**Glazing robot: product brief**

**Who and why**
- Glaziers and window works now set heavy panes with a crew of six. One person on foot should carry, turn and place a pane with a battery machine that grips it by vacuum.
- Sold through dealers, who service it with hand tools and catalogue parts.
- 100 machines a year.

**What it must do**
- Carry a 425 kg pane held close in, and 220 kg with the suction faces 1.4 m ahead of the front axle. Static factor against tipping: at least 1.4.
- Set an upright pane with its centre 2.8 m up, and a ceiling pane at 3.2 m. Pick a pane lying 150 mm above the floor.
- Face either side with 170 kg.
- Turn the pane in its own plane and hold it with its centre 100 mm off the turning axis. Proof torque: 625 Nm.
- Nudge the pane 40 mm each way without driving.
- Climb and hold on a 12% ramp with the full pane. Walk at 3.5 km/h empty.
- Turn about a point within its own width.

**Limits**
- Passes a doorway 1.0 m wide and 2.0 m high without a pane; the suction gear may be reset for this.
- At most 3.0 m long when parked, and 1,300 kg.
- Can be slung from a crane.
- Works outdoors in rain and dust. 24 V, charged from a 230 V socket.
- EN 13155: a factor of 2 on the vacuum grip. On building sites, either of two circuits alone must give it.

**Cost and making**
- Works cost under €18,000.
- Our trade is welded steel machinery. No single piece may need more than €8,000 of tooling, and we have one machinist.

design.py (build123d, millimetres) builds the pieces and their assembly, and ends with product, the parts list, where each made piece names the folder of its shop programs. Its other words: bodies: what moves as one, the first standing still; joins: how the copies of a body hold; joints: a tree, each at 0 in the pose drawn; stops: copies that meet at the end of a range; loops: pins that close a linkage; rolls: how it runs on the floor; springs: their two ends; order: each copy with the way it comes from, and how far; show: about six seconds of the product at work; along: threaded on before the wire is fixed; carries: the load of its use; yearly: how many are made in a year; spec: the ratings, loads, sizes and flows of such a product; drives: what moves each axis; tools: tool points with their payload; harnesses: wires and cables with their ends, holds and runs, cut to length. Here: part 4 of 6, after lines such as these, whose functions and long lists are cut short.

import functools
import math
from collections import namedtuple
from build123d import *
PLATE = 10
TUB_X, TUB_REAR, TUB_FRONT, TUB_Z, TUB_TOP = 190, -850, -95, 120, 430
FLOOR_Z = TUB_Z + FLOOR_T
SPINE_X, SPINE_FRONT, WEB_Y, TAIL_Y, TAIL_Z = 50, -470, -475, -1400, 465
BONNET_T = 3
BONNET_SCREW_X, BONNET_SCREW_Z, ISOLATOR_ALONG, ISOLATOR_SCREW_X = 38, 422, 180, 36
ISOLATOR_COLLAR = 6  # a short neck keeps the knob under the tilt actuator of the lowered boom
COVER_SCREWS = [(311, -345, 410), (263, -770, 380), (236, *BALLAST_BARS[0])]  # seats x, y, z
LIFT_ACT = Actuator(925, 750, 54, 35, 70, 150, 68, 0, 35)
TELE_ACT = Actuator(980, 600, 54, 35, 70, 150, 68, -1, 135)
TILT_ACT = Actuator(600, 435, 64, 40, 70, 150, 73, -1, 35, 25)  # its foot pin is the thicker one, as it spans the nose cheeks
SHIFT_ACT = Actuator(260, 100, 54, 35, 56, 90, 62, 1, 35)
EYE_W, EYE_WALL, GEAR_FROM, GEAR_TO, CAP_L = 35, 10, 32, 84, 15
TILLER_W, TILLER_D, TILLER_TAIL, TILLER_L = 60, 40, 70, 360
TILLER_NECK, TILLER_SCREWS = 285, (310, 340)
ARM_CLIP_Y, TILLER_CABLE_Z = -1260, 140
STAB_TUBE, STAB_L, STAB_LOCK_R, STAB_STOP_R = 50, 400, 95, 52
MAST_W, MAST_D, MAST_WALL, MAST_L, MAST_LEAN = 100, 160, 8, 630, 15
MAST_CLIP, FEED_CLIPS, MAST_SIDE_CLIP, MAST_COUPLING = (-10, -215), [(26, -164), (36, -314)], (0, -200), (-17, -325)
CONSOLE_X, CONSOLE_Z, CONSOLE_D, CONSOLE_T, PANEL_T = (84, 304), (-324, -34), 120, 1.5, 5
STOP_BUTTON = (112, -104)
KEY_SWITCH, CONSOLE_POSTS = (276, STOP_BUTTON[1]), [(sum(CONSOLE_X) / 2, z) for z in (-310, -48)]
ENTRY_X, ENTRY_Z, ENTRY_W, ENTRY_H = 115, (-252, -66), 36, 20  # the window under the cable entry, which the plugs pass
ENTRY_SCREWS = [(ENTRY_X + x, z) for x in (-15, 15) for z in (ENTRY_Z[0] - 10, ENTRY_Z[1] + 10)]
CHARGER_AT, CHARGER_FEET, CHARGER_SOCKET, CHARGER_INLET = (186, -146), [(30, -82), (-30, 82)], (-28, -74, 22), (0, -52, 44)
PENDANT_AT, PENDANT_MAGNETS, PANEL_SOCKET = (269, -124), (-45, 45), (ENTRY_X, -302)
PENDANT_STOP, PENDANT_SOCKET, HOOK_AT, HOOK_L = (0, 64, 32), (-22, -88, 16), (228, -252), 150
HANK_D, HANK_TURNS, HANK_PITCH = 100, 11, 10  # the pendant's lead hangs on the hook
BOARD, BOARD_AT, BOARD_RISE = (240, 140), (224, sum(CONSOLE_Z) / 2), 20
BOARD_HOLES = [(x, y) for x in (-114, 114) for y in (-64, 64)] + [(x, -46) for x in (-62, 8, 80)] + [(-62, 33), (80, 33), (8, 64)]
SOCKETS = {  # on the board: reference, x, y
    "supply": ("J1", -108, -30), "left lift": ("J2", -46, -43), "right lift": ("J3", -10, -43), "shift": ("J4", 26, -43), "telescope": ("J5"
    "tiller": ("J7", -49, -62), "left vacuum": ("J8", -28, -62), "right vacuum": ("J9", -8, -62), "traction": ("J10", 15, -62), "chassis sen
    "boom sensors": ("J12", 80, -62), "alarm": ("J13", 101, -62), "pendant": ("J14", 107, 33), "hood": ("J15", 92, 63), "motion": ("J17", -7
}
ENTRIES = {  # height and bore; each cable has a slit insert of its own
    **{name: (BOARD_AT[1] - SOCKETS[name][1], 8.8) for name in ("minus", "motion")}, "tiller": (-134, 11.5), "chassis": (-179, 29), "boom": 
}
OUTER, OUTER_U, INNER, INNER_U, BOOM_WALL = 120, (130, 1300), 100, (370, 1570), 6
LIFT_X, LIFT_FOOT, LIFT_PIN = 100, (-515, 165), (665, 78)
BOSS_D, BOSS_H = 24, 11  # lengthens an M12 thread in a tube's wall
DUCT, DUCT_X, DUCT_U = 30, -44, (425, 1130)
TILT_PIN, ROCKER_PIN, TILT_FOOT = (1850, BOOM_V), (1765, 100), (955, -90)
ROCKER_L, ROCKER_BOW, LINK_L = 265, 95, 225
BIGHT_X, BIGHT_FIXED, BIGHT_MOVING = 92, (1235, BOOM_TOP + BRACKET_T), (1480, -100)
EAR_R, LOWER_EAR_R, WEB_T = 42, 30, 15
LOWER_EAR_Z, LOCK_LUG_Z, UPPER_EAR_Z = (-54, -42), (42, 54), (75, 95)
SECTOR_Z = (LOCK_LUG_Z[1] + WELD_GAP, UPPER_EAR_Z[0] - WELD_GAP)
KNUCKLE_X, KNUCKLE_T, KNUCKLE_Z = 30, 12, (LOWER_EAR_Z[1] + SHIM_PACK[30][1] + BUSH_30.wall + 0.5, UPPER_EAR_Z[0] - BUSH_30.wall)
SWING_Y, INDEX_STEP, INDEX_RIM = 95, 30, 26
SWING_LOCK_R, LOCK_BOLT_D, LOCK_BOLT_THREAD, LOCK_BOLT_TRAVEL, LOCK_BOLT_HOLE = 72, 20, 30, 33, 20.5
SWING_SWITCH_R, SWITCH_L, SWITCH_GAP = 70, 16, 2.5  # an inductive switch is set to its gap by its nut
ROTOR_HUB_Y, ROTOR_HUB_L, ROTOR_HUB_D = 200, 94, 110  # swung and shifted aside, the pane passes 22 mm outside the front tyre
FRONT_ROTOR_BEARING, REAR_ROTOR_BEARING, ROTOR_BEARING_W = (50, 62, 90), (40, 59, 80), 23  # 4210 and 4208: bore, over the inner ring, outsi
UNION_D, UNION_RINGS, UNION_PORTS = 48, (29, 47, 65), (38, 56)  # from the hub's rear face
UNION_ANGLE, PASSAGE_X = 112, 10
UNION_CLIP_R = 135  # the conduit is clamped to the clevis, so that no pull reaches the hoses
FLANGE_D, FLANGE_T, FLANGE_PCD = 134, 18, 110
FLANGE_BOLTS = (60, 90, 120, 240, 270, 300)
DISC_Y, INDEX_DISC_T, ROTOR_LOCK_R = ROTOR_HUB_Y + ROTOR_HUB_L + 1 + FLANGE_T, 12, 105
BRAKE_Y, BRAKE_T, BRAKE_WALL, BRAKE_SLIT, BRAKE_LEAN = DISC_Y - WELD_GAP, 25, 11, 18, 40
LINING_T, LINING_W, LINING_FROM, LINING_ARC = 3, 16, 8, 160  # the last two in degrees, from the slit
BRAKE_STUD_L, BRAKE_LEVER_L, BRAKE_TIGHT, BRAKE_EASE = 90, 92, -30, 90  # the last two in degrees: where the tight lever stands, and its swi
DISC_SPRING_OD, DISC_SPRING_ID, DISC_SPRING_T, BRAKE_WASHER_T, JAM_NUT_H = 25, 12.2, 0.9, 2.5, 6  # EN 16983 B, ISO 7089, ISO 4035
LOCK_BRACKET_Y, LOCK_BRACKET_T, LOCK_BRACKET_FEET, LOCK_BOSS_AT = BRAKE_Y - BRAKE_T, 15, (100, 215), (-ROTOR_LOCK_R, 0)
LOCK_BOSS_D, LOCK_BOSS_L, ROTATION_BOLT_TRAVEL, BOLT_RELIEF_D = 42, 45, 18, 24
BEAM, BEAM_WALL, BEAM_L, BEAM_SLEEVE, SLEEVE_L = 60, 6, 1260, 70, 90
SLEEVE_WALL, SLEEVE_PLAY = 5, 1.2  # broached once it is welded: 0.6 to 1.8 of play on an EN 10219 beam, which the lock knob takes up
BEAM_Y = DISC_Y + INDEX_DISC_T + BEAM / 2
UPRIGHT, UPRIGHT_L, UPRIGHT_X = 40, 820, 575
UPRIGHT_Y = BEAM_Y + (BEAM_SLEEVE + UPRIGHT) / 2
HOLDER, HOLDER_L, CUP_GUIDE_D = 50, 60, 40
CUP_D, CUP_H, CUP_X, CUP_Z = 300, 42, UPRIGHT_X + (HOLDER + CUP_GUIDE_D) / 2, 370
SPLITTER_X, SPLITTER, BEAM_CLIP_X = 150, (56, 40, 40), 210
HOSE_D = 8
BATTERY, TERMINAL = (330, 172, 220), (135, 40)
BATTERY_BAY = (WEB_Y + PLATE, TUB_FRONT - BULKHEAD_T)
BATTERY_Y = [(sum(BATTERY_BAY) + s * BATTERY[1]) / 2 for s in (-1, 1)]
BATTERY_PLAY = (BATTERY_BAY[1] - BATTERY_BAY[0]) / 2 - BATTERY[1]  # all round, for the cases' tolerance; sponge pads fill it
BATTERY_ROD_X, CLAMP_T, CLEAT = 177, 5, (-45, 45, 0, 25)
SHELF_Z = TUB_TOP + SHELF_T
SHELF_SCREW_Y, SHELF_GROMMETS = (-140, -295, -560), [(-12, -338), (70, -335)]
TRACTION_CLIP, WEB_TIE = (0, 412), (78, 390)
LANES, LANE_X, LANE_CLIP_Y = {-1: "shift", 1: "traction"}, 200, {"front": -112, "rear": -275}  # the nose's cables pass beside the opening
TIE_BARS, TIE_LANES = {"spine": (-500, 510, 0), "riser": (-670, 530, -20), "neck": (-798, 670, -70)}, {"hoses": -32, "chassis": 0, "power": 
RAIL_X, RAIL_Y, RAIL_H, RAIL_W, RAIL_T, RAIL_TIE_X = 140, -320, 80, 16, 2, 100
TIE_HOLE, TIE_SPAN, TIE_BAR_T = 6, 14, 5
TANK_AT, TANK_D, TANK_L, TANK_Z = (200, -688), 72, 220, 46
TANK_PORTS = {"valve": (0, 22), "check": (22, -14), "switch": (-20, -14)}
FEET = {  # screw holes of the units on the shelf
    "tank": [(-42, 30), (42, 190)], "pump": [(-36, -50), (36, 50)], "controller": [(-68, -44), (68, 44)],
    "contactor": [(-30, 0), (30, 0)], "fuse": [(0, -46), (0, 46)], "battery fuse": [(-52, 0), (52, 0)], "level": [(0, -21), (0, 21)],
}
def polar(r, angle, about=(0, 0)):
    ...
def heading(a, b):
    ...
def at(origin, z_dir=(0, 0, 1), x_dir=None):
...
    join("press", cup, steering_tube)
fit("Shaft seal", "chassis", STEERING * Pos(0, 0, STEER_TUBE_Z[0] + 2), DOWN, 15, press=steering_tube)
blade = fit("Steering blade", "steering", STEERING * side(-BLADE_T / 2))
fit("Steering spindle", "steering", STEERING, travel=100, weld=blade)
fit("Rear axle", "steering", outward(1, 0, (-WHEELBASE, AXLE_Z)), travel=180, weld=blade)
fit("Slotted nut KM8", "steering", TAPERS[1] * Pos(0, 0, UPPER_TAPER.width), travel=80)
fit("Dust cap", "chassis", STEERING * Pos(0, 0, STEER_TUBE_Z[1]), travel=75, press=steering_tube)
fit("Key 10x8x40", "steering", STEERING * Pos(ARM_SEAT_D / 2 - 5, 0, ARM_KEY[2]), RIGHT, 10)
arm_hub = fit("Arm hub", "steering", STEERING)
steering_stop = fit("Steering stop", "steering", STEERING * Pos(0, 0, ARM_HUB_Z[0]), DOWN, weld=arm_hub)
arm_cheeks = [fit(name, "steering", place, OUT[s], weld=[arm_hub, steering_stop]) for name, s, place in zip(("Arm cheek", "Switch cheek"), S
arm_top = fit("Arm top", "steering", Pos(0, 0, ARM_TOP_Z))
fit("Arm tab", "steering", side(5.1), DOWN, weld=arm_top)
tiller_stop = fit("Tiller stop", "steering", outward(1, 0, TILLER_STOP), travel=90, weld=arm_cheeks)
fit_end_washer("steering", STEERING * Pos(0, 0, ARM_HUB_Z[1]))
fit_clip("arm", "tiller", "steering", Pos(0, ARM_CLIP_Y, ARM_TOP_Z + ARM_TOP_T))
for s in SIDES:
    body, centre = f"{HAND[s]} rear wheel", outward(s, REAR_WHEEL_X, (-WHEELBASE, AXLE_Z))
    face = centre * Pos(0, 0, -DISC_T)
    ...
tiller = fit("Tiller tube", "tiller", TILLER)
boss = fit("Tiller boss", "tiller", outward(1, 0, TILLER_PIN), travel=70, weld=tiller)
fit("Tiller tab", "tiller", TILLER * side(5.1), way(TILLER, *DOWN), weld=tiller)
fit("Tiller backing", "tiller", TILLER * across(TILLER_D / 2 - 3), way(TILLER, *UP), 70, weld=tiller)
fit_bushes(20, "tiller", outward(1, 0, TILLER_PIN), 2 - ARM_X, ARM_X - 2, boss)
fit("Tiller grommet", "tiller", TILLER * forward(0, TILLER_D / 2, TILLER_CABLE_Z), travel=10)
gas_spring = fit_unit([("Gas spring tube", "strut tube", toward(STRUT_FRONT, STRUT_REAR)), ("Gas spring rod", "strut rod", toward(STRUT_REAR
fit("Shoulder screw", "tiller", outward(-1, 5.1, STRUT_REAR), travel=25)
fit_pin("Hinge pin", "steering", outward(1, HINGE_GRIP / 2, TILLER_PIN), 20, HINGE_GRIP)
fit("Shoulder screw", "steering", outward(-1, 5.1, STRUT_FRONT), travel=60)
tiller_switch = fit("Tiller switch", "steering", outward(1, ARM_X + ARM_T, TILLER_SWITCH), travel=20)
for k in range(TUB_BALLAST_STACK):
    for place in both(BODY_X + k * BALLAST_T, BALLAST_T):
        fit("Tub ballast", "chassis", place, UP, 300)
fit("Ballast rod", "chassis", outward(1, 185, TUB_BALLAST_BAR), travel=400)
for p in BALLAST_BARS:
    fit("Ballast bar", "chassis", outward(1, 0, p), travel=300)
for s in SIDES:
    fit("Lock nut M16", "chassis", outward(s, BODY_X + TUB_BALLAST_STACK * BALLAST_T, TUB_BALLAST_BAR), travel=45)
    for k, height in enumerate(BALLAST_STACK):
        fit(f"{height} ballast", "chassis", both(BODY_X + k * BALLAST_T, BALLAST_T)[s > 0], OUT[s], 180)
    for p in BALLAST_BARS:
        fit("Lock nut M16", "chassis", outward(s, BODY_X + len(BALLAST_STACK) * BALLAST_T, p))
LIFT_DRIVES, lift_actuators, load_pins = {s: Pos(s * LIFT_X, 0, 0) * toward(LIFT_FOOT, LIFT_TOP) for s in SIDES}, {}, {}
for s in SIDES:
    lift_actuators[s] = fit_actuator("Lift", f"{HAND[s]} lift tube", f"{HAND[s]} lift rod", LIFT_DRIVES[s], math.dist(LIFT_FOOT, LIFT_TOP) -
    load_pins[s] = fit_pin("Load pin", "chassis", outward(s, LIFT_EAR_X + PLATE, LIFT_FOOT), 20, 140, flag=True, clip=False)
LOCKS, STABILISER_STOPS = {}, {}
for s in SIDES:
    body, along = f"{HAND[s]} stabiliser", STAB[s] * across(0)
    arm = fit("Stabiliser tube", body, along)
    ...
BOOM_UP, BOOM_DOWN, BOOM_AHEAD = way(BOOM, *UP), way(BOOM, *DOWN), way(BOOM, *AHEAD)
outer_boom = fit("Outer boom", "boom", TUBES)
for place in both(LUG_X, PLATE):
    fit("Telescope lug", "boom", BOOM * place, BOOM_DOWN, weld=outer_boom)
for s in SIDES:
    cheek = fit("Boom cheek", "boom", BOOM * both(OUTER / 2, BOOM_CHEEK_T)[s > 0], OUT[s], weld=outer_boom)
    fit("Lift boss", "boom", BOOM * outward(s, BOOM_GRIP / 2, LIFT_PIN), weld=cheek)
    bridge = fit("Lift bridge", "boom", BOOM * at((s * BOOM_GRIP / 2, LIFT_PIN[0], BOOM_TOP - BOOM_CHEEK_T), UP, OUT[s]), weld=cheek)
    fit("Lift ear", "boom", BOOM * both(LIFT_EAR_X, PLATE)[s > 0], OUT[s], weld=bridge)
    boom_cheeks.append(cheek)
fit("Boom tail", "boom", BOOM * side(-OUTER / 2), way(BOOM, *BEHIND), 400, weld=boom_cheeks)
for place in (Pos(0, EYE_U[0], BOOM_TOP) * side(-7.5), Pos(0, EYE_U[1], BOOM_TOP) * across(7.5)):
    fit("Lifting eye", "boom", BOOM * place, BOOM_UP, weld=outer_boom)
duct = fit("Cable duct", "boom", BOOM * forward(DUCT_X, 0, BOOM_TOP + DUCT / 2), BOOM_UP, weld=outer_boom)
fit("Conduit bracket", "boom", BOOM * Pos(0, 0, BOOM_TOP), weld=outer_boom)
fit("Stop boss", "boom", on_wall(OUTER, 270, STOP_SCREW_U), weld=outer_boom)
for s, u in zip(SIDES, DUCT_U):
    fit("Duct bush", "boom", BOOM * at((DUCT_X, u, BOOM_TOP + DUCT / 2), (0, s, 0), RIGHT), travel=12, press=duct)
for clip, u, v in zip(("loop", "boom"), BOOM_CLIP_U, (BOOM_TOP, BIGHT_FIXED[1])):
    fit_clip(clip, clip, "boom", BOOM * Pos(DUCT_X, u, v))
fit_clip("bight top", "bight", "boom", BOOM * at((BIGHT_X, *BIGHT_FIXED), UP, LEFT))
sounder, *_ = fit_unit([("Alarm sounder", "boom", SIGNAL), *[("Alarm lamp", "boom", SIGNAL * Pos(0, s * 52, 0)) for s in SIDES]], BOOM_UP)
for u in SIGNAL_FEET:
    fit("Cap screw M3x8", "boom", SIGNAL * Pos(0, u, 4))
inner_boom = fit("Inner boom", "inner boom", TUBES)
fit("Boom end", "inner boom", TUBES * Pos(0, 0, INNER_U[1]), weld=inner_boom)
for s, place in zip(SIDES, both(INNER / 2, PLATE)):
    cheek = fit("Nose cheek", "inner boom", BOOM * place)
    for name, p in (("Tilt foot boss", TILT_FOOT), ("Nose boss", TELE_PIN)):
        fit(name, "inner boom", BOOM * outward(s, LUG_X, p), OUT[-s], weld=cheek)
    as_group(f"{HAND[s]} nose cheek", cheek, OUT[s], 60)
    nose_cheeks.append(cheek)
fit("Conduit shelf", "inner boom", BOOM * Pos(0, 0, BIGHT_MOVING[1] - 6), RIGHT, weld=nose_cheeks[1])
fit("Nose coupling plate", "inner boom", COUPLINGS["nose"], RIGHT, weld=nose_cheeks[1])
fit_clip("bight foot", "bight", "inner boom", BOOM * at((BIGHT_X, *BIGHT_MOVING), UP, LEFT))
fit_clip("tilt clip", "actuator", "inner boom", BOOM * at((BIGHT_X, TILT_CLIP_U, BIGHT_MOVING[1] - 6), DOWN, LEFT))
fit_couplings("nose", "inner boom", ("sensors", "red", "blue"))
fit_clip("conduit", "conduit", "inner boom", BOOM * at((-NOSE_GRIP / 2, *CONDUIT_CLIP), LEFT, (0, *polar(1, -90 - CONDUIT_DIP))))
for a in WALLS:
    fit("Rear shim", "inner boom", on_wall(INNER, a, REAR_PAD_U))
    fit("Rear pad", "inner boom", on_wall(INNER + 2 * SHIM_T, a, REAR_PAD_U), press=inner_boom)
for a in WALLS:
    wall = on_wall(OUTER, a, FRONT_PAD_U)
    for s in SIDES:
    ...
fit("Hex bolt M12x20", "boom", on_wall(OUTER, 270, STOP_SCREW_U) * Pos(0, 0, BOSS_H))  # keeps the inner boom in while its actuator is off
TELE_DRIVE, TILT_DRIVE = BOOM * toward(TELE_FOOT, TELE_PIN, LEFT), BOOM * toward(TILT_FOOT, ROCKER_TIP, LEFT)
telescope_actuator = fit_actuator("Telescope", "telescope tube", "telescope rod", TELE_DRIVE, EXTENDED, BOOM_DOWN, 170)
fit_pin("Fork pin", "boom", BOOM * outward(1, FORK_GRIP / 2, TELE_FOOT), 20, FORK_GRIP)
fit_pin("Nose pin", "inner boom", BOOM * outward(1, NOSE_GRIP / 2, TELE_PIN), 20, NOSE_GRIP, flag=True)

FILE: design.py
tilt_actuator = fit_actuator("Tilt", "tilt tube", "tilt rod", TILT_DRIVE, math.dist(TILT_FOOT, ROCKER_TIP) - TILT_ACT.closed, BOOM_DOWN, 100)
boom_done = fit_pin("Tilt foot pin", "inner boom", BOOM * outward(1, NOSE_GRIP / 2, TILT_FOOT), TILT_ACT.foot, NOSE_GRIP, flag=True)
as_group("boom", outer_boom, [way(BOOM, 0, -30, 0), way(BOOM, 0, 0, 250)])
fit_pin("Boom pin", "boom", BOOM * outward(1, BOOM_GRIP / 2, (0, 0)), 40, BOOM_GRIP, flag=True)
for s in SIDES:
    fit_pin("Lift pin", "boom", BOOM * outward(s, LIFT_EAR_X + PLATE, LIFT_PIN), 20, 70, flag=True, clip=False)

# ---- Rocker and knuckle
ROCKER = BOOM * Pos(0, *ROCKER_PIN) * Rot(heading(ROCKER_PIN, ROCKER_TIP), 0, 0)
boss = fit("Rocker boss", "rocker", ROCKER * side(0))
for s, place in zip(SIDES, both(KNUCKLE_X, KNUCKLE_T)):
    fit("Rocker", "rocker", ROCKER * place, OUT[s], weld=boss)
fit_bushes(20, "rocker", ROCKER * side(0), 2 - INNER / 2, INNER / 2 - 2, boss)
as_group("rocker", boss, BOOM_AHEAD, 220)
fit_pin("Nose pin", "inner boom", BOOM * outward(1, NOSE_GRIP / 2, ROCKER_PIN), 20, NOSE_GRIP, flag=True)
SWING = HEAD * Pos(0, SWING_Y, 0)
swing_block = fit("Swing block", "knuckle", SWING)
knuckle = [fit("Knuckle plate", "knuckle", HEAD * place, OUT[s], weld=swing_block) for s, place in zip(SIDES, both(KNUCKLE_X, KNUCKLE_T))]
boss = fit("Tilt boss", "knuckle", HEAD * side(0), travel=100, weld=knuckle)
swing_index = fit("Swing index", "knuckle", SWING * Pos(0, 0, SECTOR_Z[0]), weld=[swing_block, *knuckle])
fit("Swing flag", "knuckle", SWING * Pos(0, 0, KNUCKLE_Z[0]), AHEAD, weld=swing_block)
fit_bushes(30, "knuckle", HEAD * side(0), 2.5 - INNER / 2, INNER / 2 - 2.5, boss)
fit_bushes(30, "knuckle", SWING, *KNUCKLE_Z, swing_block)
as_group("knuckle", swing_block, AHEAD, 100)
fit_pin("Tilt pin", "inner boom", BOOM * outward(1, NOSE_GRIP / 2, TILT_PIN), 30, NOSE_GRIP, flag=True)

# ---- Rotation, swing clevis and tilt links
ROTOR = HEAD * forward(0, ROTOR_HUB_Y, 0)
UNION = ROTOR * Rot(0, 0, UNION_ANGLE - 90)
rotor_hub = fit("Rotor hub", "clevis", UNION)
web = fit("Clevis web", "clevis", HEAD * across(ROTOR_HUB_Y + WEB_T), weld=rotor_hub)
lock_lug = fit("Lock lug", "clevis", SWING * Pos(0, 0, LOCK_LUG_Z[0]), BEHIND, weld=[web, rotor_hub])
fit("Upper clevis ear", "clevis", SWING * Pos(0, 0, UPPER_EAR_Z[0]), BEHIND, weld=web)
fit("Lower clevis ear", "clevis", SWING * Pos(0, 0, LOWER_EAR_Z[0]), BEHIND, weld=[web, rotor_hub])
lock_bracket = fit("Lock bracket", "clevis", HEAD * across(LOCK_BRACKET_Y), LEFT, weld=rotor_hub)
LOCK_BOSS = HEAD * across(BRAKE_Y) * Pos(*LOCK_BOSS_AT)
fit("Lock boss", "clevis", LOCK_BOSS, AHEAD, weld=lock_bracket)  # its fillet runs round the rear, clear of the brake
for z in UNION_RINGS:
    fit("O-ring 48x3", "clevis", ROTOR * Pos(0, 0, z), travel=70)
spindle = fit("Rotor spindle", "frame", ROTOR)
for name, z in (("Front", ROTOR_HUB_L - ROTOR_BEARING_W), ("Rear", 0)):
    _, inner = fit_unit([(f"{name} rotor bearing outer ring", "clevis", ROTOR * Pos(0, 0, z)), (f"{name} rotor bearing inner ring", "frame", ROTOR * Pos(0, 0, z))], BEHIND, 180)
    join("press", inner, spindle)
    if z:
        as_group("spindle", spindle, AHEAD, 115)
fit("Spindle nut", "frame", ROTOR * FLIP, travel=20)
BRAKE = HEAD * across(BRAKE_Y) * Rot(0, 0, BRAKE_LEAN)
NUT_LUG, LEVER_LUG = (BRAKE * at(bore.at, OUT[s], UP) for s, bore in zip(SIDES, BRAKE_COLLAR_BORES))
brake_collar = fit("Brake collar", "clevis", BRAKE)
for start in (LINING_FROM, -LINING_FROM - LINING_ARC):
    fit("Brake lining", "clevis", BRAKE * Rot(0, 0, start - 90), AHEAD, glue=brake_collar)  # epoxy on the unplated bore, cured on a mandrel of the flange's size
BRAKE_LEVER = LEVER_LUG
for name, t in (("Washer M12", BRAKE_WASHER_T), *[("Disc spring", DISC_SPRING_T)] * 2, ("Washer M12", BRAKE_WASHER_T)):  # the springs lie rim to rim
    lever_washer = fit(name, "clevis", BRAKE_LEVER, travel=20)
    BRAKE_LEVER = BRAKE_LEVER * Pos(0, 0, t)
brake_lever = fit("Brake lever", "rotation brake", BRAKE_LEVER * Rot(0, 0, BRAKE_TIGHT), travel=BRAKE_STUD_L + 5)  # thread and collar are greased
# Two nuts, jammed on the stud's tip, meet the lug and end the lever's swing while the springs still press; they are set anew as the linings wear.
jam_nuts = [fit("Thin nut M12", "rotation brake", NUT_LUG * Pos(0, 0, COARSE[12] * BRAKE_EASE / 360 + k * JAM_NUT_H), travel=25) for k in range(2)]
as_group("rotation brake", brake_collar, AHEAD, 120)
for p in ANCHOR_HOLES:  # tightened with the brake clamped, which centres it
    fit("Hex bolt M12x35", "clevis", BRAKE * Pos(*p, BRAKE_T + LOCK_BRACKET_T), travel=37)
as_group("clevis", rotor_hub, AHEAD, 160)
fit("Shim pack 30", "clevis", SWING * Pos(0, 0, LOWER_EAR_Z[1]), RIGHT, 90)
fit_pin("Swing pin", "clevis", SWING * Pos(0, 0, UPPER_EAR_Z[1]), 30, SWING_GRIP, flag=True, clip=False)
LINK = BOOM * Pos(0, *ROCKER_TIP) * Rot(heading(ROCKER_TIP, CRANK_PIN), 0, 0)
spacer = fit("Link spacer", "link", LINK * outward(1, 0, (LINK_L, 0)))
links = [fit("Tilt link", "link", LINK * place, OUT[s], weld=spacer) for s, place in zip(SIDES, both((EYE_W + 1) / 2, PLATE))]
for s, link in zip(SIDES, links):
    for y in (0, LINK_L):
        fit("Bush 20", "link", LINK * outward(s, (EYE_W + 1) / 2 + PLATE, (y, 0)), press=link)
as_group("links", spacer, way(LINK, *DOWN), 80)
for body, p in (("rocker", ROCKER_TIP), ("knuckle", CRANK_PIN)):
    fit_pin("Link pin", body, BOOM * outward(1, LINK_GRIP / 2, p), 20, LINK_GRIP)
LOCK_BOLT = SWING * Pos(0, SWING_LOCK_R, UPPER_EAR_Z[1])
lock_bolt = fit_unit([("Lock bolt body", "clevis", LOCK_BOLT), ("Lock bolt pin", "swing lock", LOCK_BOLT)], UP, 60)
swing_switch = fit("Swing switch", "clevis", SWING * Pos(0, SWING_SWITCH_R, LOWER_EAR_Z[0]) * FLIP, travel=20)
fit_clip("union", "conduit", "clevis", UNION * Pos(0, UNION_CLIP_R, WEB_T) * Rot(0, 0, 180))
for s, colour in zip(SIDES, ("red", "blue")):
    fit_port(f"{colour} union", "clevis", UNION * HOSE_MOUTHS[s > 0])
    fit("Vacuum sensor", "clevis", UNION * SENSOR_MOUTHS[s > 0], travel=10)
    fit_port(f"{colour} spindle", "frame", ROTOR * Pos(s * PASSAGE_X, 0, ROTOR_NOSE) * Rot(0, 0, 30))

# ---- Cup frame
CROSSBEAM = HEAD * outward(1, 0, (BEAM_Y, 0))
crossbeam = fit("Crossbeam", "frame", CROSSBEAM)
index_disc = fit("Index disc", "frame", HEAD * forward(0, DISC_Y, 0), BEHIND, weld=crossbeam)
as_group("crossbeam", crossbeam, AHEAD)
for a in FLANGE_BOLTS:
    fit("Cap screw M12x30", "frame", HEAD * forward(0, DISC_Y + INDEX_DISC_T, 0) * Pos(*polar(FLANGE_PCD / 2, a)), travel=90)
ROTATION_BOLT = LOCK_BOSS * Pos(0, 0, LOCK_BOSS_L)
rotation_bolt = fit_unit([("Rotation bolt body", "clevis", ROTATION_BOLT), ("Rotation bolt pin", "rotation lock", ROTATION_BOLT)], BEHIND, 70)
CUPS = {}
for s, colour in zip(SIDES, ("red", "blue")):
    place = HEAD * at((s * SPLITTER_X, BEAM_Y, -(BEAM + SPLITTER[2]) / 2), UP, OUT[s])
    fit("Vacuum splitter", "frame", place, DOWN)
    for p in SPLITTER_SCREWS:
        fit("Cap screw M6x50", "frame", place * Pos(*p, -SPLITTER[2] / 2) * FLIP, travel=50)
    gauge, feed = ("rear", "front")[::s]
    fit("Vacuum gauge", "frame", place * SPLITTER_MOUTHS[gauge], travel=10)
    for name, mouth in (("feed", feed), ("upper", "end"), ("lower", "under")):
        fit_port(f"{colour} {name}", "frame", place * SPLITTER_MOUTHS[mouth])
    fit_clip(f"{HAND[s]} beam", "hose", "frame", HEAD * at((s * BEAM_CLIP_X, BEAM_Y + BEAM / 2, 0), AHEAD, UP))
    column = HEAD * Pos(s * UPRIGHT_X, UPRIGHT_Y, 0)
    sleeve = fit("Beam sleeve", "frame", CROSSBEAM * Pos(0, -SLEEVE_PLAY / 2, s * UPRIGHT_X))
    upright = fit("Upright", "frame", column, AHEAD, weld=sleeve)
    bosses = [HEAD * at((s * UPRIGHT_X, BEAM_Y, (k * BEAM_SLEEVE - SLEEVE_PLAY) / 2), (0, 0, k)) for k in SIDES]
    for place in bosses:
        fit("Knob boss", "frame", place, weld=sleeve)
    as_group(f"{HAND[s]} upright", sleeve, OUT[s], 110)
    fit("Sleeve plunger", "frame", bosses[1] * Pos(0, 0, BOSS_H))
    fit("Lock knob", "frame", HEAD * at((s * UPRIGHT_X, BEAM_Y, -BEAM / 2), DOWN))
    fit("Tube plug 60", "frame", HEAD * outward(s, BEAM_L / 2, (BEAM_Y, 0)), press=crossbeam)
    for k, level in zip(SIDES, ("lower", "upper")):
        body, axis = f"{level} {HAND[s]} cup", HEAD * forward(s * CUP_X, UPRIGHT_Y, k * CUP_Z)
        keyed = axis * Rot(0, 0, 90)
        holder = fit("Cup holder", "frame", column * Pos(0, 0, k * CUP_Z))
        guide = fit("Cup guide", "frame", keyed, OUT[s], weld=holder)
        rear_bush, front_bush = fit_bushes(20, "frame", axis, -HOLDER / 2, HOLDER / 2, guide)
        as_group(f"{body} holder", holder, (0, 0, k), 80)
        bolt = column * Pos(0, 0, k * CUP_Z) * across(-HOLDER / 2)
        fit("Hex bolt M10x65", "frame", bolt, travel=70)
        fit("Lock nut M10", "frame", bolt * Pos(0, 0, -HOLDER) * FLIP)
        fit("Tube plug 40", "frame", column * at((0, 0, k * UPRIGHT_L / 2), (0, 0, k)), press=upright)
        spring = fit("Cup spring", "frame", axis * Pos(0, 0, HOLDER / 2))
        stem = fit("Cup stem", body, keyed, travel=120)
        fit("Dog screw", "frame", keyed * at((CUP_GUIDE_D / 2, 0, 0), RIGHT), travel=20)
        washer = fit("Washer M12", body, axis * Pos(0, 0, -STEM_SEAT) * FLIP)
        fit("Lock nut M12", body, axis * Pos(0, 0, -STEM_SEAT - 2.5) * FLIP)
        back = axis * Pos(0, 0, CUP_BACK) * Rot(0, 0, 90 + 90 * s)
        cup, _ = fit_unit([("Cup plate", body, back), ("Cup seal", body, back)], AHEAD)
        join("glue", stem, cup)  # threadlocker
        elbow = back * Pos(CUP_PORT_R, 0, 12) * Rot(180, 0, 0 if k < 0 else 90 * s)
        PORTS[body] = {"on": fit("Push-in elbow", body, elbow, travel=10), "by": "fitting", "at": point(elbow, 24, 0, 16), "out": way(elbow, *RIGHT)}
        CUPS[body] = {"axis": axis, "plate": cup, "spring": spring, "out": [washer, rear_bush], "in": [stem, front_bush]}

# ---- Shelf, vacuum and electrics
for k, s in enumerate(SIDES, 1):
    for y, wall in ((BATTERY_BAY[0] + BATTERY_PLAY, f"Cross web-{k}"), (BATTERY_BAY[1], bulkhead)):
        fit("Battery pad", "chassis", Pos(s * BATTERY[0] / 3, 0, FLOOR_Z) * across(y), UP, glue=wall)
for (y, s), cleat in cleats.items():
    fit("Battery pad", "chassis", Pos(0, y, TUB_Z) * both(BATTERY[0] / 2, BATTERY_PLAY)[s > 0], UP, glue=cleat)
fit("Shelf", "chassis", Pos(0, 0, TUB_TOP), travel=60)
for p in SHELF_GROMMETS:
    fit("Grommet", "chassis", Pos(*p, SHELF_Z), travel=10)
for s in SIDES:
    for y in SHELF_SCREW_Y:
        fit("Button screw M5x12", "chassis", Pos(s * (TUB_X + PLATE / 2), y, SHELF_Z))
    for name, y in LANE_CLIP_Y.items():
        fit_clip(f"{LANES[s]} {name}", LANES[s], "chassis", at((s * LANE_X, y, SHELF_Z), UP, OUT[s]))
for kind, p in SHELF_UNITS:
    name = {"tank": "Vacuum tank", "pump": "Vacuum pump", "controller": "Traction controller", "contactor": "Contactor", "fuse": "Fuse box", "level": "Inclinometer"}[kind]
    copy = fit(name, "chassis", Pos(*p, SHELF_Z), travel=300)
    if kind == "tank":
        mouths = {port: forward(p[0] + x, p[1] + TANK_L, SHELF_Z + TANK_Z + z) for port, (x, z) in TANK_PORTS.items()}
        for part, place in (("Grip valve", mouths["valve"]), ("Check valve", mouths["check"]), ("Vacuum switch", mouths["switch"]), ("Vacuum filter", mouths["valve"] * Pos(0, 0, 46))):
            fit(part, "chassis", place, travel=60)
        as_group(copy.lower(), copy, UP, 300)
    for foot in FEET[kind]:
        fit("Button screw M5x10", "chassis", Pos(*p, SHELF_Z + 4) * Pos(*foot), travel=300)
rail = fit("Cable rail", "chassis", Pos(0, 0, SHELF_Z) * across(RAIL_Y + RAIL_W / 2), UP, 300)
for s in SIDES:
    fit("Button screw M5x8", "chassis", Pos(s * RAIL_SCREW_X, RAIL_Y, SHELF_Z + RAIL_T), travel=300)

# ---- Console
INSIDE, HOOD_FACE = CONSOLE * Pos(0, 0, PANEL_T), CONSOLE * Pos(0, 0, PANEL_T + CONSOLE_D)
CHARGER, PENDANT = CONSOLE * Pos(*CHARGER_AT) * FLIP, CONSOLE * Pos(*PENDANT_AT) * FLIP
fit("Hood seal", "chassis", INSIDE, glue=console_plate)
for p in BOARD_HOLES:
    fit("Standoff M3x20", "chassis", INSIDE * BOARD_SEAT * Pos(*p))
board = fit("Control board", "chassis", INSIDE * BOARD_SEAT * Pos(0, 0, BOARD_RISE))
for p in BOARD_HOLES:
    fit("Cap screw M3x6", "chassis", INSIDE * BOARD_SEAT * Pos(*p, BOARD_RISE + 1.6))
for p in CONSOLE_POSTS:
    fit("Console post", "chassis", INSIDE * Pos(*p))
    fit("Button screw M6x12", "chassis", CONSOLE * Pos(*p) * FLIP)
charger, _ = fit_unit([("Charger", "chassis", CHARGER), ("Inlet cap", "chassis", CHARGER * Pos(*CHARGER_INLET))], way(CHARGER, *UP))
for p in CHARGER_FEET:
    fit("Button screw M5x10", "chassis", CHARGER * Pos(*p, 5))
cable_entry = fit("Cable entry", "chassis", CONSOLE, way(CONSOLE, *DOWN))
for p in ENTRY_SCREWS:
    fit("Button screw M5x25", "chassis", CONSOLE * Pos(*p, -ENTRY_H) * FLIP)
pendant_socket = fit("Pendant socket", "chassis", CONSOLE * Pos(*PANEL_SOCKET) * FLIP)
pendant, _ = fit_unit([("Pendant", "chassis", PENDANT), ("Pendant stop", "chassis", PENDANT * Pos(*PENDANT_STOP))], way(PENDANT, *UP))
for y in PENDANT_MAGNETS:
    fit("Pendant magnet", "chassis", PENDANT * Pos(0, y, 0), way(PENDANT, *DOWN), glue=pendant, magnet=console_plate)
as_group("pendant", pendant, way(PENDANT, *UP))
for name, size, (x, z), y in (("mast", "loop", MAST_CLIP, 0), ("upper feed", "feed", FEED_CLIPS[0], 0), ("lower feed", "feed", FEED_CLIPS[1], PANEL_T)):
    fit_clip(name, size, "chassis", MAST * at((x, MAST_D / 2 + y, z), AHEAD, RIGHT if y else LEFT))
fit_clip("mast side", "tiller", "chassis", MAST * at((MAST_W / 2, *MAST_SIDE_CLIP), RIGHT, DOWN))
fit_couplings("mast", "chassis", ("blue", "red"))
wired = BODIES["chassis"][-1]  # the looms are laid after this step

# ---- Tiller head: its lead is drawn up out of the tube and plugged in before the head goes on
NECK = TILLER * Pos(0, 0, TILLER_NECK)
tiller_head, *_ = fit_unit([("Tiller head", "tiller", NECK), ("Belly button", "tiller", NECK * Pos(0, 0, TILLER_HEAD_ROWS[-1][0])), *[("Butterfly", "tiller", NECK * at((s * BUTTERFLY_X, 0, BUTTERFLY_Z), OUT[s], (0, s, 0))) for s in SIDES]], way(TILLER, *UP), 80)
for z in TILLER_SCREWS:
    fit("Cap screw M6x16", "tiller", TILLER * forward(0, TILLER_D / 2 + 7, z))

# ---- Batteries, from above
batteries = [fit("Battery", "chassis", Pos(0, BATTERY_Y[0], TUB_Z), [(0, BATTERY[1], 0), (0, 0, SHELF_Z)]), fit("Battery", "chassis", Pos(0, BATTERY_Y[1], TUB_Z) * Rot(0, 0, 180), UP, SHELF_Z)]
CLAMP = Pos(0, sum(BATTERY_Y) / 2, TUB_Z + BATTERY[2])
fit("Battery clamp", "chassis", CLAMP, [(0, 0, 40), (0, 40, 0), (0, 0, 200)])
for s in SIDES:
    fit("Battery rod", "chassis", CLAMP * Pos(s * BATTERY_ROD_X, 0, 22), travel=260)
    fit("Lock nut M8", "chassis", CLAMP * Pos(s * BATTERY_ROD_X, 0, CLAMP_T) * Rot(0, 0, 30))
battery_fuse = fit("Battery fuse", "chassis", CLAMP * Pos(0, 0, CLAMP_T), travel=300)
for p in FEET["battery fuse"]:
    pack_done = fit("Button screw M5x8", "chassis", CLAMP * Pos(*p, CLAMP_T + 4))

# ---- Hood, bonnet and covers
console_hood = fit("Console hood", "chassis", INSIDE * side(HOOD_X[0]))
for s, x in zip(SIDES, (CONSOLE_X[0], HOOD_X[1])):
    fit("Hood side", "chassis", INSIDE * side(x), OUT[s], weld=console_hood)
CONTACTS = {}
for name, handle, p in (("Stop", "Stop button", STOP_BUTTON), ("Key", "Switch key", KEY_SWITCH)):
    fit_unit([(f"{name} switch", "chassis", HOOD_FACE * Pos(*p)), (handle, "chassis", HOOD_FACE * Pos(*p))], way(HOOD_FACE, *UP))
    CONTACTS[name.lower()] = fit(f"{name} contacts", "chassis", HOOD_FACE * Pos(*p), way(HOOD_FACE, *DOWN))
as_group("console hood", console_hood, way(HOOD_FACE, *UP), CONSOLE_D)
for p in CONSOLE_POSTS:
    fit("Button screw M6x10", "chassis", HOOD_FACE * Pos(*p))
bonnet = fit("Bonnet", "chassis", side(-BODY_X))
fit("Edge trim", "chassis", BONNET_END, way(BONNET_END, *BEHIND), 15, glue=bonnet)
isolator = fit("Isolator", "chassis", ISOLATOR, way(ISOLATOR, *DOWN))
for s in SIDES:
    fit(f"{HAND[s].title()} bonnet seal", "chassis", WORLD, OUT[s], 15, glue=bonnet)
    fit("Button screw M5x10", "chassis", ISOLATOR * Pos(s * ISOLATOR_SCREW_X, 0, BONNET_T))
fit("Isolator knob", "chassis", ISOLATOR * Pos(0, 0, ISOLATOR_COLLAR))
as_group("bonnet", bonnet, [(0, 10, 0), (0, 0, 90)])
for seat in (BONNET_BAR, BONNET_NOSE):
    for s in SIDES:
        fit("Button screw M6x10", "chassis", seat * Pos(s * BONNET_SCREW_X, 0, BONNET_T))
for s in SIDES:
    for name, (_, *p) in zip(("Front cover post", "Rear cover post"), COVER_SCREWS):
        fit(name, "chassis", outward(s, TUB_X + PLATE, p))
    fit(f"{HAND[s].title()} cover", "chassis", WORLD, [(s * 6, 0, 0), (s * 18, 0, 26), (0, 0, 6), (s * 420, 0, 0)])
    for x, *p in COVER_SCREWS:
        fit("Cover washer", "chassis", outward(s, x, p))
        fit("Cover screw", "chassis", outward(s, x + 1.6, p))
    body = f"{HAND[s]} stabiliser"
    LOCKS[body] = fit_plunger("chassis", f"{body} lock", STAB[s] * Pos(0, -STAB_LOCK_R, STAB_TOP + 0.5), STAB_EAR_Z[1] + PLATE - STAB_TOP - 0.5)


# ======== Wiring and hoses
# Each sub-assembly has a harness of its own, plugged at every unit: chassis, boom, head, tiller, pendant and the console's hood.
# 24 V battery rail: two 12 V 110 Ah in series, a 150 A fuse on their clamp, isolator, fuse box. Neither pole is joined to the frame; each lug has a rubber boot
#   The charger (8 A, Power loom) reaches the batteries ahead of the isolator, through a 15 A fuse; its mains contact bars travel at the traction controller.
# 24 V drive rail, 125 A fuse and contactor; travel is barred while an actuator runs:
#   traction controller (190 A into the motor, 135 A from the batteries at most): traction motor (72 A) and its brake (Traction);
#   control board, 68 A at most, from the contactor's stud to J17 and from J18 to the B- stud (Power loom), with a fused H-bridge each for the two lift actuators
#   (20 A, J2 and J3) and side shift (10 A, J4; Chassis loom), telescope and tilt (15 A, J5 and J6; Boom loom). Their end switches are inside them.
# 24 V standing rail, 20 A fuse of its own (J1, Chassis loom; it returns by J18, so that no thin wire can take the actuators' current), fused again on the board:
#   5 A for each vacuum circuit: its tank switch runs its pump without the controller (J8, J9; Chassis loom);
#   2 A for key switch, stop buttons, pendant and grip valves (J15, Hood lead; J14, Socket lead and Pendant lead);
#   2 A for the tiller's head and switch (J7, Tiller lead) and the traction logic (J10, Chassis loom); 1 A for the swing switch;
#   2 A for the alarm (J13, Boom loom), the 5 V controller and the 5 V sensors, which a 9 V block all keeps going if power fails with a pane on the cups.
# The key switch has three positions: off (no travel, no actuator, no release; the vacuum stays on), site and full.
# Each stop button opens two channels, pendant first and console last: one feeds the contactor's coil, the other is its return, and each also bars the H-bridges by a gate.
#   A short in the pendant's lead blows the fuse or bridges one contact of the pendant alone; the controller compares the channels and bars a restart. The vacuum stays on.
# The tiller switch lets the machine travel only from about 10 to 45 degrees of the tiller's fold: parked or pushed right down, drive is cut and the brake falls in.
# A grip valve latches. Released, it shuts its tank, so the pump stops and the cups are open to the air; the pendant's grip key pulses it over, and no loss of power moves it.
#   It releases only while the pendant's latching release key feeds that coil by a core of its own and the controller, on a second key, switches its other side.
# Load limiter: the load pins under the lift actuators, their Hall channels and the inclinometer (J11), the potentiometers of telescope and tilt and the swing switch (J12)
#   give the pane's weight, its reach and the slope; over the limit only moves that lessen it are left. With a pane on the cups, travel is held to 1.2 km/h.
# The vacuum sensors sit on the rotary union, behind valves, filters and hoses (J12, Head loom): with the valves at grip, above -0.75 bar they raise the alarm and bar lifting.
# The actuators run a quarter of the time at most: their cables list the steady current that heats as much, or more

HARNESSES = []
COLOURS = ("brown", "white", "green", "yellow", "grey", "pink", "blue", "violet", "black")
CIRCUITS = {-1: "blue", 1: "red"}


def harness(name, after, ends, runs, holds=None, **conductors):
    HARNESSES.append({"name": name, "after": after, "ends": ends, "holds": holds or {}, "runs": runs, **conductors})


def plug(name, **more):
    return {"board": board, "ref": SOCKETS[name][0], "keyed": "by a coloured sleeve and the length of its lead", **more}


def end(copy, by, p, out, **more):
    """An end on a bought unit, given in the unit's own coordinates."""
    name, _, number = copy.rpartition("-")
    place = PLACES[name][int(number) - 1]
    return {"on": copy, "by": by, "at": point(place, *p), "out": way(place, *out), **{key: way(place, *v) for key, v in more.items()}}


def actuator_lead(copies, a, by, **more):
    return end(copies[0], by, point(gland(a), 0, 0, 0), way(gland(a), *UP), **more)


def each(items, **more):
    return {name: item | more for name, item in items.items()}


def clips(*names):
    return {name: CLIPS[name] for name in names}


def entry(name):
    return {"by": cable_entry, "at": point(CONSOLE, ENTRY_X, ENTRIES[name][0], -ENTRY_H / 2), "along": way(CONSOLE, *UP)}


def in_console(plugs, way_in):
    """Each plug's cable arches over from the board to the entry."""
    def crown(name):
        x, z, _ = point(BOARD_SEAT, *SOCKETS[name][1:])
        return point(CONSOLE, (x + ENTRY_X) / 2, (z + ENTRIES[way_in][0]) / 2, 78)
    return [[name, length, crown(name), "entry"] for name, length in plugs.items()]


def on_tie_bars(lane, d):
    return {name: {"tie": tie_bars[name], "at": point(place, TIE_LANES[lane], 0, TIE_BAR_T + d / 2), "along": way(place, *AHEAD)} for name, place in TIE_FRAMES.items()}


def cable(kind, a, b, nets, amps, first=1, far=1):
    """Its cores carry these nets, from pin first onward at a and from pin far onward at b."""
    return {"kind": kind, "from": a, "to": b, "cores": [[net, str(first + k), str(far + k), COLOURS[k], amps] for k, net in enumerate(nets.split())]}


def hose(colour, a, b):
    return {"kind": f"{colour} PU hose", "d": HOSE_D, "from": a, "to": b}


def hoses(a, b):
    return [hose(colour, f"{colour} {a}", f"{colour} {b}") for colour in CIRCUITS.values()]


def couplings(where, level, *more):
    return {f"{name} {where}": PORTS[f"{name} {where} {level}"] for name in (*CIRCUITS.values(), *more)}


def led(frame, *points):
    return [point(frame, *p) for p in points]


def battery_cable(name, net, a, b, length, *points, after=rail):
    harness(name, after, {"a": a, "b": b}, [["a", length, *points, "b"]], wires=[[net, "a.1", "b.1", f"25 mm2 flex {'black' if net == 'GND' else 'red'}", 72]])


def lug(copy, p, out, size=8, row=UP, stacked=False):
    """stacked: it lies on another lug, which is 2 thick."""
    return end(copy, f"ring M{size}", (*p[:2], p[2] + 2 * stacked), out, row=row)


# ---- Batteries and drive rail
POLE = {s: (s * TERMINAL[0], TERMINAL[1], BATTERY[2] + 6) for s in SIDES}
FUSES, CONTACTOR, CONTROLLER = "Fuse box-1", "Contactor-1", "Traction controller-1"
CONTROLLER_PLUGS = {name: end(CONTROLLER, "Deutsch 12" if name == "logic" else "Deutsch 2", p, UP, row=RIGHT) | {"keyed": "by a coloured sleeve"} for name, p in CONTROLLER_SOCKETS.items()}
battery_cable("Battery link", "+12V", lug(batteries[0], POLE[1], LEFT), lug(batteries[1], POLE[-1], RIGHT), 155, [75, -288, 365], after=pack_done)
battery_cable("Battery to fuse", "POLE", lug(batteries[0], POLE[-1], RIGHT), lug(battery_fuse, BATTERY_FUSE_STUDS["in"], LEFT), 103, after=pack_done)
battery_cable("Battery plus", "BATTERY", {**lug(battery_fuse, BATTERY_FUSE_STUDS["150 A"], BEHIND), "after": pack_done}, lug(isolator, ISOLATOR_STUDS["in"], AHEAD, row=DOWN), 350,
              [*SHELF_GROMMETS[0], 415], [*SHELF_GROMMETS[0], 470], [-5, -360, 590], after="@bonnet")
battery_cable("Battery minus", "GND", lug(batteries[1], POLE[1], LEFT), lug(CONTROLLER, CONTROLLER_STUDS["B-"], AHEAD, 6, stacked=True), 365,
              [0, -245, 360], [62, -290, 385], [*SHELF_GROMMETS[1], 431], after=pack_done)
battery_cable("Isolator to fuses", "SWITCHED", lug(isolator, ISOLATOR_STUDS["out"], LEFT, row=DOWN), lug(FUSES, FUSE_STUDS["in"], RIGHT), 265, [-75, -430, 600], [-88, -426, 500], after="@bonnet")

battery_cable("Fuse to contactor", "DRIVES", lug(FUSES, FUSE_STUDS["125 A"], AHEAD), lug(CONTACTOR, CONTACTOR_STUDS["in"], AHEAD), 135, [-88, -338, 470])
battery_cable("Contactor to controller", "VM", lug(CONTACTOR, CONTACTOR_STUDS["out"], (*polar(1, 30), 0)), lug(CONTROLLER, CONTROLLER_STUDS["B+"], LEFT, 6), 106)
harness("Power loom", wired, {
    **{name: plug(name, by="ring M5", out=LEFT, mm2=25) for name in ("motion", "minus")},  # DIN 46234 5-25; the entry grips each cable 60 mm from its lug, so that the lug cannot turn
    "contactor": lug(CONTACTOR, CONTACTOR_STUDS["out"], (*polar(1, -20), 0), stacked=True), "B-": lug(CONTROLLER, CONTROLLER_STUDS["B-"], BEHIND, 6),
    "charger": end(charger, "Deutsch 4", CHARGER_SOCKET, BEHIND, row=RIGHT), "inhibit": CONTROLLER_PLUGS["inhibit"],
    "fuse": {**lug(battery_fuse, BATTERY_FUSE_STUDS["15 A"], BEHIND, 6), "after": pack_done},
}, [
    ["motion", 63, "motion entry", 165, *led(CONSOLE, (85, -108, -50), (42, -126, -25)), "upper feed"],
    ["minus", 63, "minus entry", 195, *led(CONSOLE, (82, -84, -52), (32, -110, -22)), "upper feed"],
    {"via": ["upper feed", 151, "lower feed", 183, "neck", 193, "riser", 173, "spine"], "cover": "braid"},
    {"via": ["charger", 210, *led(CONSOLE, (135, -280, -18), (60, -272, -14)), "lower feed"], "cover": "black sleeve"},
    ["spine", 105, "contactor"], ["spine", 122, "B-"], ["spine", 100, "inhibit"], ["spine", 320, [22, -380, 520], [SHELF_GROMMETS[1][0] - 8, SHELF_GROMMETS[1][1], 432], "fuse"],
], {"motion entry": entry("motion"), "minus entry": entry("minus"), **clips("upper feed", "lower feed"), **on_tie_bars("power", 18)}, wires=[
    ["VM", "motion.1", "contactor.1", "25 mm2 flex red", 68], ["GND", "minus.1", "B-.1", "25 mm2 flex black", 68],
    ["CHARGE", "charger.1", "fuse.1", "AWG14 silicone red", 8], ["GND", "charger.2", "B-.1", "AWG14 silicone black", 8],
    ["MAINS_A", "charger.3", "inhibit.1", "0.5 mm2 flex white", 0.01], ["MAINS_B", "charger.4", "inhibit.2", "0.5 mm2 flex grey", 0.01],
])
harness("Traction", rail,
        {"motor": end(traction_motor, "lead", (-68, -36, 80), LEFT, row=UP), **{m: lug(CONTROLLER, CONTROLLER_STUDS[m], (*polar(1, 50), 0), 6) for m in ("M1", "M2")}, "brake": CONTROLLER_PLUGS["brake"]},
        [{"via": ["motor", 265, [-12, -40, 262], [0, -84, 330], "traction", 280, [40, -78, 468], [160, -62, 455], "traction front", 165, "traction rear"], "cover": "braid"},
         ["traction rear", 155, [165, -338, 470], "M1"], ["traction rear", 140, [185, -338, 468], "M2"], ["traction rear", 205, [172, -355, 490], [135, -400, 525], "brake"]],
        clips("traction", "traction front", "traction rear"),
        wires=[["M1", "motor.1", "M1.1", "25 mm2 flex red", 72], ["M2", "motor.2", "M2.1", "25 mm2 flex black", 72],
               ["BRAKE+", "motor.3", "brake.1", "0.5 mm2 flex brown", 1], ["BRAKE-", "motor.4", "brake.2", "0.5 mm2 flex blue", 1]])

# ---- Chassis
TILLER_NETS = "TILLER GND THROTTLE FORWARD REVERSE BELLY"
CHASSIS_PLUGS = {"supply": 215, "left lift": 180, "right lift": 195, "shift": 175, "left vacuum": 165, "right vacuum": 150, "traction": 170, "chassis sensors": 175}
ends = {
    "controller": CONTROLLER_PLUGS["logic"], "coil": end(CONTACTOR, "Superseal 2", (22, 0, 30), RIGHT, row=AHEAD), "fuse": lug(FUSES, FUSE_STUDS["20 A"], LEFT, 6),
    "shift motor": actuator_lead(shift_actuator, SHIFT_ACT, "Deutsch 2"), "level": end("Inclinometer-1", "M12 4", LEVEL_SOCKET, RIGHT),
}
holds = {"entry": entry("chassis"), **on_tie_bars("chassis", 29), **clips("shift front", "shift rear")}
runs = [
    *in_console(CHASSIS_PLUGS, "chassis"),
    {"via": ["entry", 440, *led(CONSOLE, (100, -225, -100), (45, -315, -85), (2, -395, -42)), "neck", 188, "riser", 173, "spine"], "cover": "braid"},
    ["spine", 185, [60, -440, 555], "controller"], ["spine", 120, [8, -440, 490], "coil"], ["left rail", 140, [-165, -360, 490], "fuse"], ["left rail", 155, [-165, -320, 490], "level"],
    ["left rail", 180, [-175, -335, 490], "shift rear", 165, "shift front", 275, [-165, -66, 448], [-20, -60, 448], "shift motor"],
]
cables = [
    cable("10x0.34 cable", "traction", "controller", f"{TILLER_NETS} RANGE TRAVEL FAST", 0.2), cable("2x0.5 cable", "traction", "coil", "RUN CONTACTOR", 0.3, 11),
    cable("2x1 robot cable", "shift", "shift motor", "SH_A SH_B", 6), cable("4x0.25 cable", "chassis sensors", "level", "SENSE_5V GND PITCH ROLL", 0.02, 15),
]
for k, s in enumerate(SIDES):
    hand, net, tie = HAND[s], HAND[s].upper(), f"{HAND[s]} rail"
    pump, valve, switch, check = (f"{name}-{k + 1}" for name in ("Vacuum pump", "Grip valve", "Vacuum switch", "Check valve"))
    ends |= {
        f"{hand} motor": actuator_lead(lift_actuators[s], LIFT_ACT, "M23 6"), f"{hand} pin": end(load_pins[s], "M8 3", LOAD_PIN_SOCKET, LEFT),
        f"{hand} pump": end(pump, "Superseal 2", (-s * 16, -62, 56), BEHIND, row=RIGHT), f"{hand} valve": end(valve, "M8 4", (0, -36, 38), UP), f"{hand} switch": end(switch, "M8 3", (0, 0, 45), UP),
    }
    holds |= {
        tie: {"tie": rail, "at": [s * RAIL_TIE_X, RAIL_Y, SHELF_Z + RAIL_H + RAIL_T + 10], "along": RIGHT},
        f"{hand} web": {"tie": f"Cross web-{k + 1}", "at": [s * (BODY_X + WEB_TIE[0]), WEB_Y - 2.5, WEB_TIE[1]], "along": UP},
    }
    runs += [
        {"via": ["spine", 232, [s * 22, -395, 530], [s * 52, -335, 528], tie, 440, [s * 148, -380, 560], [s * 150, -520, 590], [s * 115, -590, 560], f"{hand} motor"], "cover": "braid"},
        [tie, 305, [s * 160, -370, 535], [s * 150, -460, 500], f"{hand} web", 330, [s * 165, -560, 280], [s * 150, -600, 200], f"{hand} pin"],
        [tie, 170, f"{hand} pump"], [tie, 150, f"{hand} valve"], [tie, 165, f"{hand} switch"],
    ]
    cables += [
        cable("2x3.3 robot cable", f"{hand} lift", f"{hand} motor", f"{net[0]}L_A {net[0]}L_B", 13),
        cable("4x0.25 robot cable", "chassis sensors", f"{hand} motor", f"SENSE_5V GND {net}_H1 {net}_H2", 0.05, 1 + 7 * k, 3),
        cable("3x0.25 cable", "chassis sensors", f"{hand} pin", f"SENSE_5V GND {net}_LOAD", 0.02, 5 + 7 * k),
        cable("2x0.5 cable", f"{hand} vacuum", f"{hand} pump", f"{net}_24V {net}_PUMP", 2.5),
        cable("4x0.25 cable", f"{hand} vacuum", f"{hand} valve", f"RELEASE {net}_VALVE CONTROL GRIP", 0.3, 3),
        cable("2x0.25 cable", f"{hand} vacuum", f"{hand} switch", f"GND {net}_VAC", 0.01, 7),
    ]
    harness(f"{hand.title()} pump hose", rail, {"pump": end(pump, "fitting", (0, -78, 36), BEHIND), "tank": end(check, "fitting", (0, 0, 38), UP)},
            [["pump", (185, 170)[k], "tank"]], cables=[hose("black", "pump", "tank")])
harness("Chassis loom", wired, {name: plug(name) for name in CHASSIS_PLUGS} | each(ends, keyed="by the length of its lead"), runs, holds,
        cables=cables, wires=[["VBAT", "supply.2", "fuse.1", "2.5 mm2 flex red", 7]])
harness("Tank hoses", wired, {**{f"{colour} tank": end(f"Vacuum filter-{k}", "fitting", (0, 0, 55), UP) for k, colour in enumerate(CIRCUITS.values(), 1)}, **couplings("mast", "lower")}, [
    ["blue tank", 375, [-185, -325, 550], [-110, -335, 580], [-40, -410, 555], "spine"], ["red tank", 430, [185, -325, 550], [90, -350, 590], [-20, -420, 570], "spine"],
    ["spine", 173, "riser", 193, "neck"], ["neck", 158, "blue mast"], ["neck", 162, "red mast"],
], on_tie_bars("hoses", 16), cables=hoses("tank", "mast"))

# ---- Console, pendant and tiller
PENDANT_NETS = "KEYED STOP_A GND STOP_B BUS_A BUS_B RELEASE"
HANK = [(*polar(HANK_D / 2, 270 + 45 * k, (HOOK_AT[0], HOOK_AT[1] + 5 - HANK_D / 2)), -22 - HANK_PITCH * (HANK_TURNS - k / 8)) for k in range(8 * HANK_TURNS + 2)]
harness("Hood lead", wired, {"board": plug("hood"), **{name: end(copy, "screw", (0, -20, -36), BEHIND) for name, copy in CONTACTS.items()}},
        [["board", 370, *led(CONSOLE, (270, -290, 95), (130, -270, 110), (112, -190, 108)), "stop"], ["board", 285, *led(CONSOLE, (280, -300, 85), (230, -270, 100), (270, -190, 90)), "key"]],
        cables=[cable("4x0.5 robot cable", "board", "stop", "STOP_A RUN STOP_B RUN_LOW", 0.5), cable("3x0.5 robot cable", "board", "key", "CONTROL KEYED FULL", 1, 5)])
harness("Socket lead", wired, {"board": plug("pendant"), "socket": end(pendant_socket, "lead", (0, 0, PANEL_SOCKET_ENDS[0]), DOWN)},
        [["board", 210, *led(CONSOLE, (194, -300, 85)), "socket"]], cables=[cable("7x0.34 cable", "board", "socket", PENDANT_NETS, 1)])
harness("Pendant lead", wired, {"socket": end(pendant_socket, "M12 8", (0, 0, PANEL_SOCKET_ENDS[1]), UP), "pendant": end(pendant, "M12 8", PENDANT_SOCKET, BEHIND)},
        [["socket", 3750, *led(CONSOLE, (150, -340, -120), *HANK), "pendant"]], cables=[cable("7x0.34 robot cable", "socket", "pendant", PENDANT_NETS, 1)])
harness("Tiller lead", wired, {
    "tiller": plug("tiller"), "head": end(tiller_head, "Micro-Fit 2x3", (0, -4, TILLER_L - TILLER_NECK), DOWN, row=RIGHT), "switch": end(tiller_switch, "M8 3", (0, 0, SWITCH_L), UP, exit=RIGHT),
}, [
    *in_console({"tiller": 160}, "tiller"), {"via": ["entry", 215, *led(CONSOLE, (90, -155, -48), (62, -180, 0)), "mast side", 335, [40, -1090, 920], [5, -1190, 880], "arm"], "cover": "braid"},
    ["arm", 565, [0, -1370, 880], *led(TILLER, (0, 25, TILLER_CABLE_Z - 3), (0, -6, 200)), "head"], ["arm", 235, [30, -1295, 868], [58, -1320, 815], "switch"],
], {"entry": entry("tiller"), **each(clips("mast side", "arm"), after=tiller_head)},
    cables=[cable("6x0.5 robot cable", "tiller", "head", TILLER_NETS, 0.1), cable("2x0.25 robot cable", "tiller", "switch", "TILLER RANGE", 0.02, 7)])

# ---- Boom and head
HEAD_NETS = {"red sensor": "SENSE_5V GND RED_CUPS", "blue sensor": "SENSE_5V GND BLUE_CUPS", "swing switch": "SENSE STRAIGHT"}
BOOM_PLUGS = {"telescope": 175, "tilt": 180, "alarm": 160, "boom sensors": 165}
harness("Boom loom", boom_done, {
    **each({name: plug(name) for name in BOOM_PLUGS} | couplings("mast", "upper"), after=wired), **couplings("nose", "lower", "sensors"), "sounder": end(sounder, "M8 4", (20, 0, 12), RIGHT),
    "telescope motor": actuator_lead(telescope_actuator, TELE_ACT, "Deutsch 6"), "tilt motor": actuator_lead(tilt_actuator, TILT_ACT, "M12 power 5", exit=UP),
}, [
    *in_console(BOOM_PLUGS, "boom"), ["blue mast", 94, "mast"], ["red mast", 91, "mast"],
    {"via": ["entry", 225, *led(CONSOLE, (80, -258, -58), (20, -268, -42)), "mast", 740, [-60, -905, 1030], *led(BOOM, (-92, 150, -110), (-98, 85, 10), (-80, 140, 140)), "loop"], "cover": "black sleeve"},
    ["loop", 380, *led(BOOM, (0, 295, 152), (45, 250, 152), (50, 90, 154)), "sounder"],
    {"via": ["loop", 450, *led(BOOM, (0, 315, 166), (68, 338, 162), (100, 358, 95), (115, 395, -20)), "telescope motor"], "cover": "black sleeve"},
    {"via": ["loop", 955, *led(BOOM, (DUCT_X, DUCT_U[0], 160), (DUCT_X, DUCT_U[1], 160)), "boom"], "in": duct, "cover": "black sleeve"},
    {"via": ["boom", 260, *led(BOOM, (24, 1300, 170)), "bight top"], "cover": "black sleeve"},
    {"via": ["bight top", 1100, *led(BOOM, (BIGHT_X, 1005, 172), (BIGHT_X, 880, 45), (BIGHT_X, 1005, -82)), "bight foot"], "cover": "conduit 23"},
    ["bight foot", 400, *led(BOOM, (BIGHT_X, 1560, -125), (BIGHT_X, 1490, -150)), "tilt clip", 315, *led(BOOM, (88, 1150, -160)), "tilt motor"],
    ["bight foot", 140, "blue nose"], ["bight foot", 165, "red nose"], ["bight foot", 170, "sensors nose"],
], {**each({"entry": entry("boom"), **clips("mast")}, after=wired), **clips("loop", "boom", "bight top", "bight foot", "tilt clip")}, cables=[
    cable("2x1.5 robot cable", "telescope", "telescope motor", "TE_A TE_B", 8), cable("3x0.34 robot cable", "boom sensors", "telescope motor", "SENSE_5V GND TELESCOPE", 0.01, 1, 3),
    cable("2x1.5 robot cable", "tilt", "tilt motor", "TI_A TI_B", 8), cable("3x0.34 robot cable", "boom sensors", "tilt motor", "SENSE_5V GND TILT", 0.01, 4, 3),
    cable("8x0.25 robot cable", "boom sensors", "sensors nose", " ".join(HEAD_NETS.values()), 0.02, 7),
    cable("4x0.5 robot cable", "alarm", "sounder", "ALARM LEFT_LAMP RIGHT_LAMP SOUNDER", 0.2), *hoses("mast", "nose"),
])
HEAD_SENSORS = {
    **{f"{colour} sensor": end(f"Vacuum sensor-{k}", "M8 3", (0, 0, VACUUM_SENSOR_L), UP, exit=RIGHT) for k, colour in enumerate(("red", "blue"), 1)},
    "swing switch": end(swing_switch, "M8 3", (0, 0, SWITCH_L), UP, exit=AHEAD),
}
